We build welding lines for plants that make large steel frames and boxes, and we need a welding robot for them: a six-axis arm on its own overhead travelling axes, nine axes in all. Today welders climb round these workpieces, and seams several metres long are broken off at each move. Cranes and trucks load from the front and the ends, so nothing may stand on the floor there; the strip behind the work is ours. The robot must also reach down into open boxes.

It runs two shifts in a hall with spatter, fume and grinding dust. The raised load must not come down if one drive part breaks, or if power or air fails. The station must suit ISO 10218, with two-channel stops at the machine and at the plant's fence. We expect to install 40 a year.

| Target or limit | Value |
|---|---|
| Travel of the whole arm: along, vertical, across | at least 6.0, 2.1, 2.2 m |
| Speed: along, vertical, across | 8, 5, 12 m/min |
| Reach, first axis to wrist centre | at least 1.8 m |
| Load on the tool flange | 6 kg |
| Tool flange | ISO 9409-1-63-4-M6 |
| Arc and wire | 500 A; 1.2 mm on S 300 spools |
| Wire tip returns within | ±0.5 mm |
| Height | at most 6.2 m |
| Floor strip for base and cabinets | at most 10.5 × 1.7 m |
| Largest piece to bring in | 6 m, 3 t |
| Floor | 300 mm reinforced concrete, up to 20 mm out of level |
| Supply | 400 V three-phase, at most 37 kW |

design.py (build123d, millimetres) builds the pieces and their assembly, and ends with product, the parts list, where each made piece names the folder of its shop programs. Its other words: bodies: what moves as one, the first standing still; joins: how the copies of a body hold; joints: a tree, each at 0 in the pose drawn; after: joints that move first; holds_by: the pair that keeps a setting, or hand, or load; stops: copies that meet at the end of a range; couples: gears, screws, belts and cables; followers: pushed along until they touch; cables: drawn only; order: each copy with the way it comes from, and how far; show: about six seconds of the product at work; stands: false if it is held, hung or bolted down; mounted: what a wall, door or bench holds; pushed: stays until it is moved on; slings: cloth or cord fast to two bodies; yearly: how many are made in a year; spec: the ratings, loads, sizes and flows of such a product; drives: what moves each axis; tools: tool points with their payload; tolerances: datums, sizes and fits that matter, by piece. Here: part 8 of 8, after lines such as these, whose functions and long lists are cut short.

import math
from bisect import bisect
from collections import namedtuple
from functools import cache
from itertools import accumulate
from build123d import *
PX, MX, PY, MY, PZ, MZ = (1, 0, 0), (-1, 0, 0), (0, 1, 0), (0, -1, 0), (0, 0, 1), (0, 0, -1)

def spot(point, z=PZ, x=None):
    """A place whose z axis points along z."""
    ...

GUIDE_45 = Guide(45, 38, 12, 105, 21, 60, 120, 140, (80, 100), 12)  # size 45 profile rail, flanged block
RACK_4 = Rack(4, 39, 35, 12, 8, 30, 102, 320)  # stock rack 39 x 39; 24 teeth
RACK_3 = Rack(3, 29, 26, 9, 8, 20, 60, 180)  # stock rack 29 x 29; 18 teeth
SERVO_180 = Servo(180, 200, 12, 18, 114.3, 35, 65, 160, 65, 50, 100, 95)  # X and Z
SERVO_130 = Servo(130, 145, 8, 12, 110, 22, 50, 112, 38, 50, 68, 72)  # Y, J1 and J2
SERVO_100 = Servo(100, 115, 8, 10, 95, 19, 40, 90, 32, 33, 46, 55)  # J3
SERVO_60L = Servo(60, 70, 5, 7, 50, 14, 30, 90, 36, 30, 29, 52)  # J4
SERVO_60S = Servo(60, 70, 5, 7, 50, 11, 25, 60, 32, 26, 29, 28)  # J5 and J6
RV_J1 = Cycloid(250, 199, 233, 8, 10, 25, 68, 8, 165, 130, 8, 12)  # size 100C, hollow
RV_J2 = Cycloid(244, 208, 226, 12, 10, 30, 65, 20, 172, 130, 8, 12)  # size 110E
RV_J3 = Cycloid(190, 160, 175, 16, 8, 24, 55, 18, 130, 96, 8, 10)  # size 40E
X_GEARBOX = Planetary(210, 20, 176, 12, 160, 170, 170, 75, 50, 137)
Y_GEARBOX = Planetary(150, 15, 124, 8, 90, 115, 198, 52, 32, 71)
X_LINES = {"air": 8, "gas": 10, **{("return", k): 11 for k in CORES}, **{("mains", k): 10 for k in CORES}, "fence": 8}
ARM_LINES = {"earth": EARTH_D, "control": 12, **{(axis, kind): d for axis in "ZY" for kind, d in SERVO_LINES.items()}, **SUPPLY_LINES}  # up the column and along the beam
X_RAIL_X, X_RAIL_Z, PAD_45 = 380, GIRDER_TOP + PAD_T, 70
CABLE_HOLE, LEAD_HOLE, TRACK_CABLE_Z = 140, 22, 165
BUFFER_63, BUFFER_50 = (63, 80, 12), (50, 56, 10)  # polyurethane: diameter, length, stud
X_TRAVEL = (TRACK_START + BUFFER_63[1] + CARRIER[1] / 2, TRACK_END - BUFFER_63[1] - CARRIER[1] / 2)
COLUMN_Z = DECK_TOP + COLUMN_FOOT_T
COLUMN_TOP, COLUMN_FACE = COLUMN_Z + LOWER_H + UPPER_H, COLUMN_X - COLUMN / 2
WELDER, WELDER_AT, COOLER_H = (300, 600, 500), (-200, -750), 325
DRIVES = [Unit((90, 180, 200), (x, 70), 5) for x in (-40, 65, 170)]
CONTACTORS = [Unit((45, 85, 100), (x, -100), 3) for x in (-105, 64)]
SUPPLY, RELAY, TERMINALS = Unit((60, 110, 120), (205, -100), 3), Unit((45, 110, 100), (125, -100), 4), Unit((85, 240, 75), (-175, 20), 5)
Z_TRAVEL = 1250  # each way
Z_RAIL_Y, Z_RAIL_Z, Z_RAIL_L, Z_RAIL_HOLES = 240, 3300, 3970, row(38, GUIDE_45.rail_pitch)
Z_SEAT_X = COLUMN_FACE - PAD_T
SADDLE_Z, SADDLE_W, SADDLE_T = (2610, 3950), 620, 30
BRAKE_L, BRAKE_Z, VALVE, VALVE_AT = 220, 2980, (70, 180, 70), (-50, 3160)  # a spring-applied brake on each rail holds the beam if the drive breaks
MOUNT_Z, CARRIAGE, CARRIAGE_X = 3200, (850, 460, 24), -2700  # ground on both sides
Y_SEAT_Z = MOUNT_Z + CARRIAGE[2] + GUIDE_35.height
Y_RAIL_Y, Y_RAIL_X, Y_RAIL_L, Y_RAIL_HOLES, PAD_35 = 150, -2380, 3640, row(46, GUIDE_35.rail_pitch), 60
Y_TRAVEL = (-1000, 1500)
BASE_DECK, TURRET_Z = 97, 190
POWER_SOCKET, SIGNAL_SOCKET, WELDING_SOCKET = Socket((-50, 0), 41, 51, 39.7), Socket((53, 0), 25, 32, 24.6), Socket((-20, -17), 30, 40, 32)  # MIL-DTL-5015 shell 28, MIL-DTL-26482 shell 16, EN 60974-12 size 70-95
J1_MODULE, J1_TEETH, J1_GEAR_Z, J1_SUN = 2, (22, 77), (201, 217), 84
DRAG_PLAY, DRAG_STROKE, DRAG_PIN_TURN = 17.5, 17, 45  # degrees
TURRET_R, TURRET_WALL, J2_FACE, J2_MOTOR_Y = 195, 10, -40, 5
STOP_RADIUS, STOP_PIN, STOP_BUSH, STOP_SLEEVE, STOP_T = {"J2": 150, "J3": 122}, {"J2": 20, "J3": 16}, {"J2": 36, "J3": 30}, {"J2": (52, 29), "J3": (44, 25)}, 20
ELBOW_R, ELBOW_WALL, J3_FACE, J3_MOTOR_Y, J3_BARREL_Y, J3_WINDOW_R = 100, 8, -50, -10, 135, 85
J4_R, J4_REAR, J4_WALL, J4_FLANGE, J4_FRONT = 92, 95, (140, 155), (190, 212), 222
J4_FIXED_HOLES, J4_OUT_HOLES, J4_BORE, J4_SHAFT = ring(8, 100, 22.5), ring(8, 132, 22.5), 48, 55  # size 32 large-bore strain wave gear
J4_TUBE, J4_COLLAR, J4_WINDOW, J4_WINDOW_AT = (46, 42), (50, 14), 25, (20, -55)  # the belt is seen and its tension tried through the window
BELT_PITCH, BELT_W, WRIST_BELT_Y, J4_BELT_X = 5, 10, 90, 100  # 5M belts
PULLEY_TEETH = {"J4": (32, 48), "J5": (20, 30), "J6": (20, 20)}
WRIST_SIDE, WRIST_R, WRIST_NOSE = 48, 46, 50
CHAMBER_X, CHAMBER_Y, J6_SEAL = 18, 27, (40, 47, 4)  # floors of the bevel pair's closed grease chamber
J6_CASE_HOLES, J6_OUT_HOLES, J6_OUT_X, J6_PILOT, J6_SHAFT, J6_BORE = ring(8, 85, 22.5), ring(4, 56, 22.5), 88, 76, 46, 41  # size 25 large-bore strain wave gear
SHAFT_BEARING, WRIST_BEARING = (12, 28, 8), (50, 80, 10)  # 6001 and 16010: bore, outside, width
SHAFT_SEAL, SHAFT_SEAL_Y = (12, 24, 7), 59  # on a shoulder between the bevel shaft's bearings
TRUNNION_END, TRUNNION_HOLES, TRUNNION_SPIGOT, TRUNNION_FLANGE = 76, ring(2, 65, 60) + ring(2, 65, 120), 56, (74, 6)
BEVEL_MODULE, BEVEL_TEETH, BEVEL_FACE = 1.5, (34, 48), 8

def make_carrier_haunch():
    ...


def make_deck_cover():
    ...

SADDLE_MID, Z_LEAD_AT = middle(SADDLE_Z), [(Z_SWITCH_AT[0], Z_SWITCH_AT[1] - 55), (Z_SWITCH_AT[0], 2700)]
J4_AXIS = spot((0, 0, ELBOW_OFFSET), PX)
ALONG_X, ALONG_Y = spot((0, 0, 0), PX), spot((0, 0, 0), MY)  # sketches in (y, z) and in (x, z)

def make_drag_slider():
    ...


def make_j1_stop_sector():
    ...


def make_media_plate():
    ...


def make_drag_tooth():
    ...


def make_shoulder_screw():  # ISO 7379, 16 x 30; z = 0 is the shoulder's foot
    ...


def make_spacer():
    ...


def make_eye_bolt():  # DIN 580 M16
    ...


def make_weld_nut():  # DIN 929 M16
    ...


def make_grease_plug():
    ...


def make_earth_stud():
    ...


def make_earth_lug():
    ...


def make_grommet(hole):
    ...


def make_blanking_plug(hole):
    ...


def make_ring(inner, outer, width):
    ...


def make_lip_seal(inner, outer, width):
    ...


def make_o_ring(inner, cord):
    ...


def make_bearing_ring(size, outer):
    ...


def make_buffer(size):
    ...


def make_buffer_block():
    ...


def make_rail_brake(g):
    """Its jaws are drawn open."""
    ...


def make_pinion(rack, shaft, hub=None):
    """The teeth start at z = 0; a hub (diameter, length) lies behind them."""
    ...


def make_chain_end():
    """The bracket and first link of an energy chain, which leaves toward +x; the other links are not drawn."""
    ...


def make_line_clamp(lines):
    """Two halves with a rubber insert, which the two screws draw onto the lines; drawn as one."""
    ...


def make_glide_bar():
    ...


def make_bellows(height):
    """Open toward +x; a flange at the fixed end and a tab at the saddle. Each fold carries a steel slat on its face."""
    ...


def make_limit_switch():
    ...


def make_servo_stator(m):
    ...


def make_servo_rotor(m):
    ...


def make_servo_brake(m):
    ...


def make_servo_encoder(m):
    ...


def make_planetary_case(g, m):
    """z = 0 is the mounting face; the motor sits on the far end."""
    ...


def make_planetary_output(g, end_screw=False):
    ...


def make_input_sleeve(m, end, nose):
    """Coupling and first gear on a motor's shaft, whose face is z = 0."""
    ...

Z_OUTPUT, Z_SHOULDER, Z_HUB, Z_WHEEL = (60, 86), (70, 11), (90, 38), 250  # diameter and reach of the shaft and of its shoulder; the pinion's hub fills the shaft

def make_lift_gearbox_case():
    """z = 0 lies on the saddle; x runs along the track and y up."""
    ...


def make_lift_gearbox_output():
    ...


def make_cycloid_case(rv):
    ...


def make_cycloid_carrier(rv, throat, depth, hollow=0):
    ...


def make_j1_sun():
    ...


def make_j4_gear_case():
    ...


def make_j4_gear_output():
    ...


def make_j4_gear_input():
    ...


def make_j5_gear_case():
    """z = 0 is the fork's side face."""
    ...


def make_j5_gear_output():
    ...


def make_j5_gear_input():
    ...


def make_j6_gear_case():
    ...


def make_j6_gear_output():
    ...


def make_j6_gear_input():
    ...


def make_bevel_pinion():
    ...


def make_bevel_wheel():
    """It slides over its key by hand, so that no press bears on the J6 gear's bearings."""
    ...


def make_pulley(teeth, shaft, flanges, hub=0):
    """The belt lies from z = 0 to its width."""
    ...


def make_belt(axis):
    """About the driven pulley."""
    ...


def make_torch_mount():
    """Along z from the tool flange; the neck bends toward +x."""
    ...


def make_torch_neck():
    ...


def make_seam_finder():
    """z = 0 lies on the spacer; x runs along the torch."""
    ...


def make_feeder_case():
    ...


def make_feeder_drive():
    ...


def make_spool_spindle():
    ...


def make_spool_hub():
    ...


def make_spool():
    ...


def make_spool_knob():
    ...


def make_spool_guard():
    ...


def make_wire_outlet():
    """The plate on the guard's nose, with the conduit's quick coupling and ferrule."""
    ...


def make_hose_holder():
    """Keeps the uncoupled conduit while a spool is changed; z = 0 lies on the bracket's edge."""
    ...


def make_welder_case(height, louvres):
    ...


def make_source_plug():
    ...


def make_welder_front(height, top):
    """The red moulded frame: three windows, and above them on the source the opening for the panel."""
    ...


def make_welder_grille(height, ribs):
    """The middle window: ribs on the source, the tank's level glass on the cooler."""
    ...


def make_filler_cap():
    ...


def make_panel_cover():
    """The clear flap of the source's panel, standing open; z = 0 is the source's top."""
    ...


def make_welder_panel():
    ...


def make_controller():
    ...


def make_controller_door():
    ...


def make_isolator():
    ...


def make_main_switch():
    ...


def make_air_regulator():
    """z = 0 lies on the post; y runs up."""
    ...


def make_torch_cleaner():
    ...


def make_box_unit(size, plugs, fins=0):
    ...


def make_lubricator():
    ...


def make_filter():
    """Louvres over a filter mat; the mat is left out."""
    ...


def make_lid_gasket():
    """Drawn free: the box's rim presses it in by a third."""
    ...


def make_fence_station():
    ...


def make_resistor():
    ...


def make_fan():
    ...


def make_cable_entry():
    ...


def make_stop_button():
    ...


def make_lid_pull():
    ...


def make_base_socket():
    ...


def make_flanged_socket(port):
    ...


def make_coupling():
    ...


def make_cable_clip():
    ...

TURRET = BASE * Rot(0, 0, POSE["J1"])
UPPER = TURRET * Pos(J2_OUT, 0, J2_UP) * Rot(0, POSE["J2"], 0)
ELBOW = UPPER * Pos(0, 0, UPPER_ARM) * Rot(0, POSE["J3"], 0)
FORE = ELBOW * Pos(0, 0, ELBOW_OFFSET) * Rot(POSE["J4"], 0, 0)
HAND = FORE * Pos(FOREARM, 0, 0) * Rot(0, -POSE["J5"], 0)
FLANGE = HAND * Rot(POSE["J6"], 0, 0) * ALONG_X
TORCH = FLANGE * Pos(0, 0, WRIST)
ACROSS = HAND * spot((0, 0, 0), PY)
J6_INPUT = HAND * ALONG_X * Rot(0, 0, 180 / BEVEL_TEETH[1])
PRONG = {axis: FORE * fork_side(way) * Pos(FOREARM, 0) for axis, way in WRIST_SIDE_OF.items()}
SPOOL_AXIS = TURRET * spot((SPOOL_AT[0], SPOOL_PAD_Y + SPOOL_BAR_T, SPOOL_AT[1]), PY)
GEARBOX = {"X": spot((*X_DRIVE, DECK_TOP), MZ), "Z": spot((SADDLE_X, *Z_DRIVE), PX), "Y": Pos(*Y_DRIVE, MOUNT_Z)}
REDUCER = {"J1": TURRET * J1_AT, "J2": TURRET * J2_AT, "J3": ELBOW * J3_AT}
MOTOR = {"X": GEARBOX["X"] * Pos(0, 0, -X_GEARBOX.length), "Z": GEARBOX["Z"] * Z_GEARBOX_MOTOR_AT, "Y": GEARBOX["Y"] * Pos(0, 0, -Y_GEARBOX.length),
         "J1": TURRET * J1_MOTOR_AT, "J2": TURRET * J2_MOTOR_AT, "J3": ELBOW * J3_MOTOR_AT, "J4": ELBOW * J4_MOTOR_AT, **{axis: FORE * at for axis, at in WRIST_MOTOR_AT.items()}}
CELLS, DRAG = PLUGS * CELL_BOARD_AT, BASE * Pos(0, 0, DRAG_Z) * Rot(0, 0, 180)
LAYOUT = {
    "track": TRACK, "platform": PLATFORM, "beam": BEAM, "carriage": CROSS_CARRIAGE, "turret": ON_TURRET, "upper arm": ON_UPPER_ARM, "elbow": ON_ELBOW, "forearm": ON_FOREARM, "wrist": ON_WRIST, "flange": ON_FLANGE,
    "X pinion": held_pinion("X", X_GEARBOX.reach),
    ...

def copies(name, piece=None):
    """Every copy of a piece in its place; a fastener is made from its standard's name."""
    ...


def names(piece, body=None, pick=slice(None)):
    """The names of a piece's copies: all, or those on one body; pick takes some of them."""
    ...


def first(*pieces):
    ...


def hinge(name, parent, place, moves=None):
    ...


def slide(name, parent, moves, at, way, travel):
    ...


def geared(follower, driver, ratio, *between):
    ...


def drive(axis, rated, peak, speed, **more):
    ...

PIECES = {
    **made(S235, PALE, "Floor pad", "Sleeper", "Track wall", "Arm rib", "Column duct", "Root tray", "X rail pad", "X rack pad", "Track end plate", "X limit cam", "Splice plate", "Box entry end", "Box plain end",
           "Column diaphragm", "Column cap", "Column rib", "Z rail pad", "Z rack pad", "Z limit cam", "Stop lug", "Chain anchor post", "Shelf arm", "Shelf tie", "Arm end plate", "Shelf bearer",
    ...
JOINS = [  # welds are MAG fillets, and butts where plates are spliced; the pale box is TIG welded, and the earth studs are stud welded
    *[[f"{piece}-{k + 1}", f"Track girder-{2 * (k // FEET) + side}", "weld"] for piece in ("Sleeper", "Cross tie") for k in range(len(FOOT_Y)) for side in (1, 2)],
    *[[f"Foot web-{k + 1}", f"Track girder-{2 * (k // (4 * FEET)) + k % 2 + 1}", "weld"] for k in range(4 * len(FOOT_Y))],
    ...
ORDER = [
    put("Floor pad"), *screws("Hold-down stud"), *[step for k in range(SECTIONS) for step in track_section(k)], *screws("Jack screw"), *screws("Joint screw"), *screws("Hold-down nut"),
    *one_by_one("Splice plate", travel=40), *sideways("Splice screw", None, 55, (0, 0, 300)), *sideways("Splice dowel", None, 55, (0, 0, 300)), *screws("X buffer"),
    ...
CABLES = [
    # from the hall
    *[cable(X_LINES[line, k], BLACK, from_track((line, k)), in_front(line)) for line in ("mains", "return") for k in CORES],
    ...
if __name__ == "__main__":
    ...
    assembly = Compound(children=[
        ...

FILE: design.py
        *copies("X pinion", make_pinion(RACK_4, X_GEARBOX.shaft)),  # X pinion
        *copies("Z pinion", make_pinion(RACK_4, Z_OUTPUT[0], Z_HUB)),  # Z pinion
        *copies("Y pinion", make_pinion(RACK_3, Y_GEARBOX.shaft)),  # Y pinion
        *copies("X buffer", make_buffer(BUFFER_63)),  # X buffer
        *copies("Z buffer", make_buffer(BUFFER_63)),  # Z buffer
        *copies("Y buffer", make_buffer(BUFFER_50)),  # Y buffer
        *copies("J1 buffer", make_buffer_block()),  # J1 buffer
        *copies("Limit switch", make_limit_switch()),  # Limit switch
        *copies("Energy chain fixed end", make_chain_end()),  # Energy chain fixed end
        *copies("Energy chain moving end", make_chain_end()),  # Energy chain moving end
        *copies("Line clamp", make_line_clamp(ARM_LINES)),  # Line clamp
        *copies("Mains clamp", make_line_clamp(X_LINES)),  # Mains clamp
        *copies("Glide bar", make_glide_bar()),  # Glide bar
        *copies("Lower bellows", make_bellows(SADDLE_Z[0] - COLUMN_Z)),  # Lower bellows
        *copies("Upper bellows", make_bellows(COLUMN_TOP - SADDLE_Z[1])),  # Upper bellows
        *copies("Eye bolt", make_eye_bolt()),  # Eye bolt
        *copies("Eye bolt nut", make_weld_nut()),  # Eye bolt nut
        *copies("Cable grommet", make_grommet(CABLE_HOLE)),  # Cable grommet
        *copies("Lead grommet", make_grommet(LEAD_HOLE)),  # Lead grommet
        *copies("Grease plug", make_grease_plug()),  # Grease plug
        *copies("Servo 180 stator", make_servo_stator(SERVO_180)),  # Servo 180 stator
        *copies("Servo 180 rotor", make_servo_rotor(SERVO_180)),  # Servo 180 rotor
        *copies("Servo 180 brake", make_servo_brake(SERVO_180)),  # Servo 180 brake
        *copies("Servo 180 encoder", make_servo_encoder(SERVO_180)),  # Servo 180 encoder
        *copies("Servo 130 stator", make_servo_stator(SERVO_130)),  # Servo 130 stator
        *copies("Servo 130 rotor", make_servo_rotor(SERVO_130)),  # Servo 130 rotor
        *copies("Servo 130 brake", make_servo_brake(SERVO_130)),  # Servo 130 brake
        *copies("Servo 130 encoder", make_servo_encoder(SERVO_130)),  # Servo 130 encoder
        *copies("Servo 100 stator", make_servo_stator(SERVO_100)),  # Servo 100 stator
        *copies("Servo 100 rotor", make_servo_rotor(SERVO_100)),  # Servo 100 rotor
        *copies("Servo 100 brake", make_servo_brake(SERVO_100)),  # Servo 100 brake
        *copies("Servo 100 encoder", make_servo_encoder(SERVO_100)),  # Servo 100 encoder
        *copies("Servo 60 long stator", make_servo_stator(SERVO_60L)),  # Servo 60 long stator
        *copies("Servo 60 long rotor", make_servo_rotor(SERVO_60L)),  # Servo 60 long rotor
        *copies("Servo 60 long brake", make_servo_brake(SERVO_60L)),  # Servo 60 long brake
        *copies("Servo 60 long encoder", make_servo_encoder(SERVO_60L)),  # Servo 60 long encoder
        *copies("Servo 60 short stator", make_servo_stator(SERVO_60S)),  # Servo 60 short stator
        *copies("Servo 60 short rotor", make_servo_rotor(SERVO_60S)),  # Servo 60 short rotor
        *copies("Servo 60 short brake", make_servo_brake(SERVO_60S)),  # Servo 60 short brake
        *copies("Servo 60 short encoder", make_servo_encoder(SERVO_60S)),  # Servo 60 short encoder
        *copies("Y servo encoder", make_servo_encoder(SERVO_130)),  # Y servo encoder
        *copies("X gearbox case", make_planetary_case(X_GEARBOX, SERVO_180)),  # X gearbox case
        *copies("X gearbox output", make_planetary_output(X_GEARBOX, end_screw=True)),  # X gearbox output
        *copies("X gearbox input", make_input_sleeve(SERVO_180, X_GEARBOX.length - 60.5, 30)),  # X gearbox input
        *copies("Z gearbox case", make_lift_gearbox_case()),  # Z gearbox case
        *copies("Z gearbox output", make_lift_gearbox_output()),  # Z gearbox output
        *copies("Z gearbox input", make_input_sleeve(SERVO_180, 175, 29)),  # Z gearbox input
        *copies("Y gearbox case", make_planetary_case(Y_GEARBOX, SERVO_130)),  # Y gearbox case
        *copies("Y gearbox output", make_planetary_output(Y_GEARBOX)),  # Y gearbox output
        *copies("Y gearbox input", make_input_sleeve(SERVO_130, Y_GEARBOX.length - 60.5, 22)),  # Y gearbox input
        *copies("J1 reducer case", make_cycloid_case(RV_J1)),  # J1 reducer case
        *copies("J1 reducer carrier", make_cycloid_carrier(RV_J1, J1_SUN + 0.06, 20, 71)),  # J1 reducer carrier
        *copies("J1 reducer sun", make_j1_sun()),  # J1 reducer sun
        *copies("J2 reducer case", make_cycloid_case(RV_J2)),  # J2 reducer case
        *copies("J2 reducer carrier", make_cycloid_carrier(RV_J2, 42, 32)),  # J2 reducer carrier
        *copies("J2 reducer input", make_input_sleeve(SERVO_130, 75, 30)),  # J2 reducer input
        *copies("J3 reducer case", make_cycloid_case(RV_J3)),  # J3 reducer case
        *copies("J3 reducer carrier", make_cycloid_carrier(RV_J3, 37, 27)),  # J3 reducer carrier
        *copies("J3 reducer input", make_input_sleeve(SERVO_100, 65, 26)),  # J3 reducer input
        *copies("J4 gear case", make_j4_gear_case()),  # J4 gear case
        *copies("J4 gear output", make_j4_gear_output()),  # J4 gear output
        *copies("J4 gear input", make_j4_gear_input()),  # J4 gear input
        *copies("J5 gear case", make_j5_gear_case()),  # J5 gear case
        *copies("J5 gear output", make_j5_gear_output()),  # J5 gear output
        *copies("J5 gear input", make_j5_gear_input()),  # J5 gear input
        *copies("J6 gear case", make_j6_gear_case()),  # J6 gear case
        *copies("J6 gear output", make_j6_gear_output()),  # J6 gear output
        *copies("J6 gear input", make_j6_gear_input()),  # J6 gear input
        *copies("J1 O-ring", make_o_ring(RV_J1.pilot - 3, 2)),  # J1 O-ring
        *copies("J2 O-ring", make_o_ring(RV_J2.pilot - 3, 2)),  # J2 O-ring
        *copies("J3 O-ring", make_o_ring(RV_J3.pilot - 3, 2)),  # J3 O-ring
        *copies("J1 tube seal", make_lip_seal(60, 75, 8)),  # J1 tube seal
        *copies("J1 motor seal", make_lip_seal(50, 65, 8)),  # J1 motor seal
        *copies("J2 motor seal", make_lip_seal(40, 62, 8)),  # J2 motor seal
        *copies("J3 motor seal", make_lip_seal(35, 52, 7)),  # J3 motor seal
        *copies("J4 seal", make_lip_seal(142, 160, 8)),  # J4 seal
        *copies("J4 motor pulley", make_pulley(PULLEY_TEETH["J4"][0], SERVO_60L.shaft, 1)),  # J4 motor pulley
        *copies("J4 driven pulley", make_pulley(PULLEY_TEETH["J4"][1], J4_SHAFT, 2)),  # J4 driven pulley
        *copies("Wrist motor pulley", make_pulley(PULLEY_TEETH["J5"][0], SERVO_60S.shaft, 2)),  # Wrist motor pulley
        *copies("J5 driven pulley", make_pulley(PULLEY_TEETH["J5"][1], 8, 2)),  # J5 driven pulley
        *copies("J6 driven pulley", make_pulley(PULLEY_TEETH["J6"][1], SHAFT_BEARING[0], 2, WRIST_BELT_Y - TRUNNION_END)),  # J6 driven pulley
        *copies("J4 belt", make_belt("J4")),  # J4 belt
        *copies("J5 belt", make_belt("J5")),  # J5 belt
        *copies("J6 belt", make_belt("J6")),  # J6 belt
        *copies("Bevel pinion", make_bevel_pinion()),  # Bevel pinion
        *copies("Bevel wheel", make_bevel_wheel()),  # Bevel wheel
        *copies("Wrist bearing inner ring", make_bearing_ring(WRIST_BEARING, False)),  # Wrist bearing inner ring
        *copies("Wrist bearing outer ring", make_bearing_ring(WRIST_BEARING, True)),  # Wrist bearing outer ring
        *copies("Shaft bearing inner ring", make_bearing_ring(SHAFT_BEARING, False)),  # Shaft bearing inner ring
        *copies("Shaft bearing outer ring", make_bearing_ring(SHAFT_BEARING, True)),  # Shaft bearing outer ring
        *copies("J2 stop sleeve", make_ring(STOP_BUSH["J2"], *STOP_SLEEVE["J2"])),  # J2 stop sleeve
        *copies("J3 stop sleeve", make_ring(STOP_BUSH["J3"], *STOP_SLEEVE["J3"])),  # J3 stop sleeve
        *copies("Harness clip", make_cable_clip()),  # Harness clip
        *copies("Base socket", make_base_socket()),  # Base socket
        *copies("Carrier haunch", make_carrier_haunch()),  # Carrier haunch
        *copies("Deck cover", make_deck_cover()),  # Deck cover
        *copies("Media plate", make_media_plate()),  # Media plate
        *copies("Drag slider", make_drag_slider()),  # Drag slider
        *copies("J1 stop sector", make_j1_stop_sector()),  # J1 stop sector
        *copies("Drag tooth", make_drag_tooth()),  # Drag tooth
        *copies("Drag pin", make_shoulder_screw()),  # Drag pin
        *copies("Rail brake", make_rail_brake(GUIDE_45)),  # Rail brake
        *copies("Brake valve", make_box_unit(VALVE, 3)),  # Brake valve
        *copies("Lubricator", make_lubricator()),  # Lubricator
        *copies("Air regulator", make_air_regulator()),  # Air regulator
        *copies("Contactor", make_box_unit(CONTACTORS[0].size, CONTACTORS[0].plugs)),  # Contactor
        *copies("Main switch", make_main_switch()),  # Main switch
        *copies("Fence station", make_fence_station()),  # Fence station
        *copies("Vent filter", make_filter()),  # Vent filter
        *copies("Lid gasket", make_lid_gasket()),  # Lid gasket
        *copies("Lid pull", make_lid_pull()),  # Lid pull
        *copies("Cooler cap", make_filler_cap()),  # Cooler cap
        *copies("Welding source cover", make_panel_cover()),  # Welding source cover
        *copies("Welding source plug", make_source_plug()),  # Welding source plug
        *copies("Power socket", make_flanged_socket(POWER_SOCKET)),  # Power socket
        *copies("Signal socket", make_flanged_socket(SIGNAL_SOCKET)),  # Signal socket
        *copies("Welding socket", make_flanged_socket(WELDING_SOCKET)),  # Welding socket
        *copies("Hose coupling", make_coupling()),  # Hose coupling
        *copies("J4 window plug", make_blanking_plug(J4_WINDOW)),  # J4 window plug
        *copies("J6 seal", make_lip_seal(*J6_SEAL)),  # J6 seal
        *copies("Bevel shaft seal", make_lip_seal(*SHAFT_SEAL)),  # Bevel shaft seal
        *copies("J2 stop bush", make_ring(STOP_PIN["J2"] + 0.5, STOP_BUSH["J2"], STOP_SLEEVE["J2"][1])),  # J2 stop bush
        *copies("J3 stop bush", make_ring(STOP_PIN["J3"] + 0.5, STOP_BUSH["J3"], STOP_SLEEVE["J3"][1])),  # J3 stop bush
        *copies("Board spacer", make_spacer()),  # Board spacer
        *copies("Tool dowel"),  # Tool dowel
        *copies("J5 dowel"),  # J5 dowel
        *copies("Base dowel"),  # Base dowel
        *copies("Flange dowel"),  # Flange dowel
        *copies("Column dowel"),  # Column dowel
        *copies("Splice dowel"),  # Splice dowel
        *copies("Rail pin"),  # Rail pin
        *copies("Rack pin"),  # Rack pin
        *copies("J1 stop dog"),  # J1 stop dog
        *copies("Wrist plug"),  # Wrist plug
        *copies("Deck cover screw"),  # Deck cover screw
        *copies("Rail brake screw"),  # Rail brake screw
        *copies("Valve screw"),  # Valve screw
        *copies("Lubricator screw"),  # Lubricator screw
        *copies("Regulator screw"),  # Regulator screw
        *copies("Main switch screw"),  # Main switch screw
        *copies("Filter screw"),  # Filter screw
        *copies("Filter nut"),  # Filter nut
        *copies("Media plate screw"),  # Media plate screw
        *copies("Socket screw"),  # Socket screw
        *copies("Torch mount", make_torch_mount()),  # Torch mount
        *copies("Torch neck", make_torch_neck()),  # Torch neck
        *copies("Seam finder", make_seam_finder()),  # Seam finder
        *copies("Wire feeder case", make_feeder_case()),  # Wire feeder case
        *copies("Wire feeder drive", make_feeder_drive()),  # Wire feeder drive
        *copies("Spool spindle", make_spool_spindle()),  # Spool spindle
        *copies("Spool hub", make_spool_hub()),  # Spool hub
        *copies("Spool knob", make_spool_knob()),  # Spool knob
        *copies("Wire spool", make_spool()),  # Wire spool
        *copies("Spool guard", make_spool_guard()),  # Spool guard
        *copies("Wire outlet", make_wire_outlet()),  # Wire outlet
        *copies("Hose holder", make_hose_holder()),  # Hose holder
        *copies("Cooler case", make_welder_case(COOLER_H, True)),  # Cooler case
        *copies("Cooler front", make_welder_front(COOLER_H, False)),  # Cooler front
        *copies("Cooler grille", make_welder_grille(COOLER_H, False)),  # Cooler grille
        *copies("Welding source case", make_welder_case(WELDER[2], False)),  # Welding source case
        *copies("Welding source front", make_welder_front(WELDER[2], True)),  # Welding source front
        *copies("Welding source grille", make_welder_grille(WELDER[2] - 205, True)),  # Welding source grille
        *copies("Welding source panel", make_welder_panel()),  # Welding source panel
        *copies("Controller cabinet", make_controller()),  # Controller cabinet
        *copies("Controller door", make_controller_door()),  # Controller door
        *copies("Controller isolator", make_isolator()),  # Controller isolator
        *copies("Torch cleaner", make_torch_cleaner()),  # Torch cleaner
        *copies("Servo drive", make_box_unit(DRIVES[0].size, DRIVES[0].plugs, 5)),  # Servo drive
        *copies("Power supply", make_box_unit(SUPPLY.size, SUPPLY.plugs)),  # Power supply
        *copies("Safety relay", make_box_unit(RELAY.size, RELAY.plugs)),  # Safety relay
        *copies("Terminal block", make_box_unit(TERMINALS.size, TERMINALS.plugs)),  # Terminal block
        *copies("Cable entry", make_cable_entry()),  # Cable entry
        *copies("Stop button", make_stop_button()),  # Stop button
        *copies("Filter fan", make_fan()),  # Filter fan
        *copies("Braking resistor", make_resistor()),  # Braking resistor
        *copies("Earth stud", make_earth_stud()),  # Earth stud
        *copies("Earth lug", make_earth_lug()),  # Earth lug
        *copies("Hold-down stud"),  # Hold-down stud
        *copies("Hold-down nut"),  # Hold-down nut
        *copies("Chain anchor nut"),  # Chain anchor nut
        *copies("Chain driver nut"),  # Chain driver nut
        *copies("Earth nut"),  # Earth nut
        *copies("Jack screw"),  # Jack screw
        *copies("Column screw"),  # Column screw
        *copies("Flange screw"),  # Flange screw
        *copies("J2 stop pin"),  # J2 stop pin
        *copies("Base screw"),  # Base screw
        *copies("Z gearbox screw"),  # Z gearbox screw
        *copies("J3 stop pin"),  # J3 stop pin
        *copies("Splice screw"),  # Splice screw
        *copies("Spindle screw"),  # Spindle screw
        *copies("X rail screw"),  # X rail screw
        *copies("Z rail screw"),  # Z rail screw
        *copies("X block screw"),  # X block screw
        *copies("X motor screw"),  # X motor screw
        *copies("Z motor screw"),  # Z motor screw
        *copies("Z block screw"),  # Z block screw
        *copies("X gearbox screw"),  # X gearbox screw
        *copies("J1 carrier screw"),  # J1 carrier screw
        *copies("J2 carrier screw"),  # J2 carrier screw
        *copies("Controller screw"),  # Controller screw
        *copies("Post screw"),  # Post screw
        *copies("J1 case screw"),  # J1 case screw
        *copies("J2 sector screw"),  # J2 sector screw
        *copies("Y block screw"),  # Y block screw
        *copies("X rack screw"),  # X rack screw
        *copies("Z rack screw"),  # Z rack screw
        *copies("Earth screw"),  # Earth screw
        *copies("Line clamp screw"),  # Line clamp screw
        *copies("J1 buffer screw"),  # J1 buffer screw
        *copies("J1 sector screw"),  # J1 sector screw
        *copies("Pinion plate screw"),  # Pinion plate screw
        *copies("Glide bar screw"),  # Glide bar screw
        *copies("Joint screw"),  # Joint screw
        *copies("J2 case screw"),  # J2 case screw
        *copies("J3 carrier screw"),  # J3 carrier screw
        *copies("Driver screw"),  # Driver screw
        *copies("Feeder bracket screw"),  # Feeder bracket screw
        *copies("J3 motor screw"),  # J3 motor screw
        *copies("Y motor screw"),  # Y motor screw
        *copies("J1 motor screw"),  # J1 motor screw
        *copies("J2 motor screw"),  # J2 motor screw
        *copies("Cleaner screw"),  # Cleaner screw
        *copies("Spool bracket screw"),  # Spool bracket screw
        *copies("Y rail screw"),  # Y rail screw
        *copies("Y rack screw"),  # Y rack screw
        *copies("Y gearbox screw"),  # Y gearbox screw
        *copies("Fork screw"),  # Fork screw
        *copies("J3 case screw"),  # J3 case screw
        *copies("Feeder screw"),  # Feeder screw
        *copies("J3 sector screw"),  # J3 sector screw
        *copies("Shelf screw"),  # Shelf screw
        *copies("Track cover screw"),  # Track cover screw
        *copies("Guard screw"),  # Guard screw
        *copies("Tray screw"),  # Tray screw
        *copies("Clip screw"),  # Clip screw
        *copies("Bellows screw"),  # Bellows screw
        *copies("Tab screw"),  # Tab screw
        *copies("Box screw"),  # Box screw
        *copies("Torch screw"),  # Torch screw
        *copies("J4 plate screw"),  # J4 plate screw
        *copies("Finder screw"),  # Finder screw
        *copies("Gear set screw"),  # Gear set screw
        *copies("Spool guard screw"),  # Spool guard screw
        *copies("J5 motor screw"),  # J5 motor screw
        *copies("J6 motor screw"),  # J6 motor screw
        *copies("Chain anchor screw"),  # Chain anchor screw
        *copies("Hub cover screw"),  # Hub cover screw
        *copies("J4 motor screw"),  # J4 motor screw
        *copies("Y chain screw"),  # Y chain screw
        *copies("J5 output screw"),  # J5 output screw
        *copies("Tool flange screw"),  # Tool flange screw
        *copies("Switch screw"),  # Switch screw
        *copies("Feeder drive screw"),  # Feeder drive screw
        *copies("J4 case screw"),  # J4 case screw
        *copies("J4 output screw"),  # J4 output screw
        *copies("Z chain screw"),  # Z chain screw
        *copies("Plug box screw"),  # Plug box screw
        *copies("X chain screw"),  # X chain screw
        *copies("Lid screw"),  # Lid screw
        *copies("Outlet screw"),  # Outlet screw
        *copies("Unit screw"),  # Unit screw
        *copies("Resistor screw"),  # Resistor screw
        *copies("Fan screw"),  # Fan screw
        *copies("Fork lid screw"),  # Fork lid screw
        *copies("Motor plate screw"),  # Motor plate screw
        *copies("Fork cover screw"),  # Fork cover screw
        *copies("Entry screw"),  # Entry screw
        *copies("J5 case screw"),  # J5 case screw
        *copies("Trunnion screw"),  # Trunnion screw
        *copies("Pulley set screw"),  # Pulley set screw
        *copies("Board screw"),  # Board screw
        *copies("J6 case screw"),  # J6 case screw
        *copies("Pinion set screw"),  # Pinion set screw
        *copies("Wheel set screw"),  # Wheel set screw
    ])

product = {
    "name": "Nine-axis cantilever welding robot",
    "yearly": 40,
    "pieces": PIECES,
    "bodies": {body: [copy for piece in held for copy in names(piece, body)] for body, held in LAYOUT.items()},
    "joins": JOINS,

    "joints": [
        slide("X", "track", "platform", (X_RAIL_X, 0, X_RAIL_Z), PY, X_TRAVEL),
        slide("Z", "platform", "beam", (Z_SEAT_X, Z_RAIL_Y, SADDLE_MID), PZ, (-Z_TRAVEL, Z_TRAVEL)),
        slide("Y", "beam", "carriage", (CARRIAGE_X, Y_RAIL_Y, Y_SEAT_Z), PX, Y_TRAVEL),
        hinge("J1", "carriage", TURRET * Pos(0, 0, TURRET_Z - 30), "turret"),
        {**hinge("J2", "turret", UPPER * spot((0, J2_FACE - 30, 0), PY), "upper arm"), "after": {"J1": 90, "J3": -100}},  # the whole range is free across the beam with the arm stretched; under it, software stops J2 earlier
        hinge("J3", "upper arm", ELBOW * spot((0, J3_FACE - 30, 0), PY), "elbow"),
        hinge("J4", "elbow", FORE * spot((J4_FLANGE[0] - 10, 0, 0), PX), "forearm"),
        hinge("J5", "forearm", HAND * ALONG_Y, "wrist"),
        hinge("J6", "wrist", FLANGE * Pos(0, 0, J6_OUT_X - 15), "flange"),
        *[hinge(f"{axis} pinion", body, GEARBOX[axis]) for axis, body in (("X", "platform"), ("Z", "beam"), ("Y", "carriage"))],
        *[hinge(f"{axis} rotor", body, MOTOR[axis]) for axis, body in zip(MOTOR, ("platform", "beam", "carriage", "turret", "turret", "elbow", "elbow", "forearm", "forearm"))],
        hinge("J1 sun", "turret", REDUCER["J1"]),
        hinge("J4 input", "elbow", ELBOW * J4_AXIS * Pos(0, 0, J4_WALL[1])),
        hinge("J5 input", "forearm", PRONG["J5"]),
        hinge("J6 input", "wrist", J6_INPUT * Pos(0, 0, WRIST_NOSE)),
        hinge("J6 shaft", "wrist", ACROSS * Pos(0, 0, TRUNNION_END - 20)),
        {**hinge("spool", "turret", SPOOL_AXIS), "holds_by": first("Spool spindle", "Spool hub")},
        {**hinge("J1 stop", "carriage", DRAG), "range": [-DRAG_PLAY, DRAG_PLAY]},
    ],
    "couples": [
        *[geared(f"{axis} pinion", axis, sign * 360 / rack.lead, f"{axis} pinion", f"{axis} rack") for axis, rack, sign in (("X", RACK_4, -1), ("Z", RACK_4, -1), ("Y", RACK_3, 1))],
        *[geared(f"{axis} rotor", f"{axis} pinion", ratio, f"{axis} gearbox input", f"{axis} gearbox output") for axis, ratio in (("X", 40), ("Z", 71), ("Y", 30))],
        geared("J1 sun", "J1", -36.75, "J1 reducer sun", "J1 reducer carrier"),
        {"follows": "J1 rotor", "drive": "J1 sun", "ratio": -J1_TEETH[1] / J1_TEETH[0], "between": first("J1 pinion", "J1 centre gear")},
        geared("J2 rotor", "J2", -161, "J2 reducer input", "J2 reducer carrier"),
        geared("J3 rotor", "J3", 121, "J3 reducer input", "J3 reducer carrier"),
        *[geared(f"{axis} input", axis, ratio, f"{axis} gear input", f"{axis} gear output") for axis, ratio in (("J4", -50), ("J5", -50), ("J6", -30))],
        {"follows": "J6 shaft", "drive": "J6 input", "ratio": -BEVEL_TEETH[1] / BEVEL_TEETH[0], "between": first("Bevel pinion", "Bevel wheel")},
        {"follows": "J4 rotor", "drive": "J4 input", "between": first("J4 motor pulley", "J4 driven pulley"), "belt": "J4 belt-1"},
        {"follows": "J5 rotor", "drive": "J5 input", "between": first("Wrist motor pulley", "J5 driven pulley"), "belt": "J5 belt-1"},
        {"follows": "J6 rotor", "drive": "J6 shaft", "between": ["Wrist motor pulley-2", "J6 driven pulley-1"], "belt": "J6 belt-1"},
    ],
    "drives": [  # X, Z and Y reach their speeds within the motors' rated speed, the arm's axes at the motors' top speed of 5000 or 6000 rpm; each brake holds its motor's rated torque
        drive("X", 12000, 20000, 133), drive("Z", 25000, 40000, 83), drive("Y", 4000, 8000, 200),
        drive("J1", 980, 2450, 200), drive("J2", 1070, 2690, 175), drive("J3", 390, 1020, 190), drive("J4", 66, 200, 430), drive("J5", 21, 44, 430), drive("J6", 15, 27, 630, **{"with": "J5"}),
    ],
    "tools": [{"on": "Tool flange-1", "at": list(TORCH.position), "payload_kg": 6}],
    "followers": [{"joint": "J1 stop", "between": first("Drag tooth", "J1 stop dog"), "pushed": True}],
    # The arm's ranges end by software. Just beyond them J1 has its buffered drag stop, J2 and J3 their stop pins, and Y its buffers
    "stops": [{"joint": "X", "at": X_TRAVEL[1], "between": first("Block carrier", "X buffer")}, {"joint": "X", "at": X_TRAVEL[0], "between": ["Block carrier-1", "X buffer-3"]},
              {"joint": "Z", "at": -Z_TRAVEL, "between": first("Striker", "Z buffer")}, {"joint": "Z", "at": Z_TRAVEL, "between": ["Striker-2", "Z buffer-2"]}],
    "slings": [["Lower bellows-1", "platform", "beam"], ["Upper bellows-1", "platform", "beam"]],  # the bellows fold between the two, but never come taut
    "cables": CABLES,
    "order": ORDER,
    "show": [
        {"move": {"Z": -350, "Y": -800, "J1": 32, "J2": 30, "J3": -17, "J4": 45, "J5": 23, "J6": -87}, "seconds": 1.5},
        {"move": {"X": -1500}, "seconds": 1.5, "steady": True},
        {"move": {"J1": 26, "J2": 32, "J3": -20, "J5": 25, "J6": 9}, "seconds": 0.7},
        {"move": {"Y": 500}, "seconds": 1.3, "steady": True},
        {"move": {"X": 0, "Z": 0, "Y": 0, "J1": 0, "J2": 0, "J3": 0, "J4": 0, "J5": 0, "J6": 0}, "seconds": 1.5},
    ],
    "tolerances": {"together": [["Splice plate", "Track wall"], ["Column foot", "Platform deck"], ["Beam flange", "Saddle plate"]]},  # their dowel holes are finish-reamed through both, once aligned
    "stands": False,
    "mounted": names("Floor pad"),  # each by two M16 floor anchors, which come with the foundation
    "spec": {"grams": 7000000, "volts": 400, "watts": 37000},
}
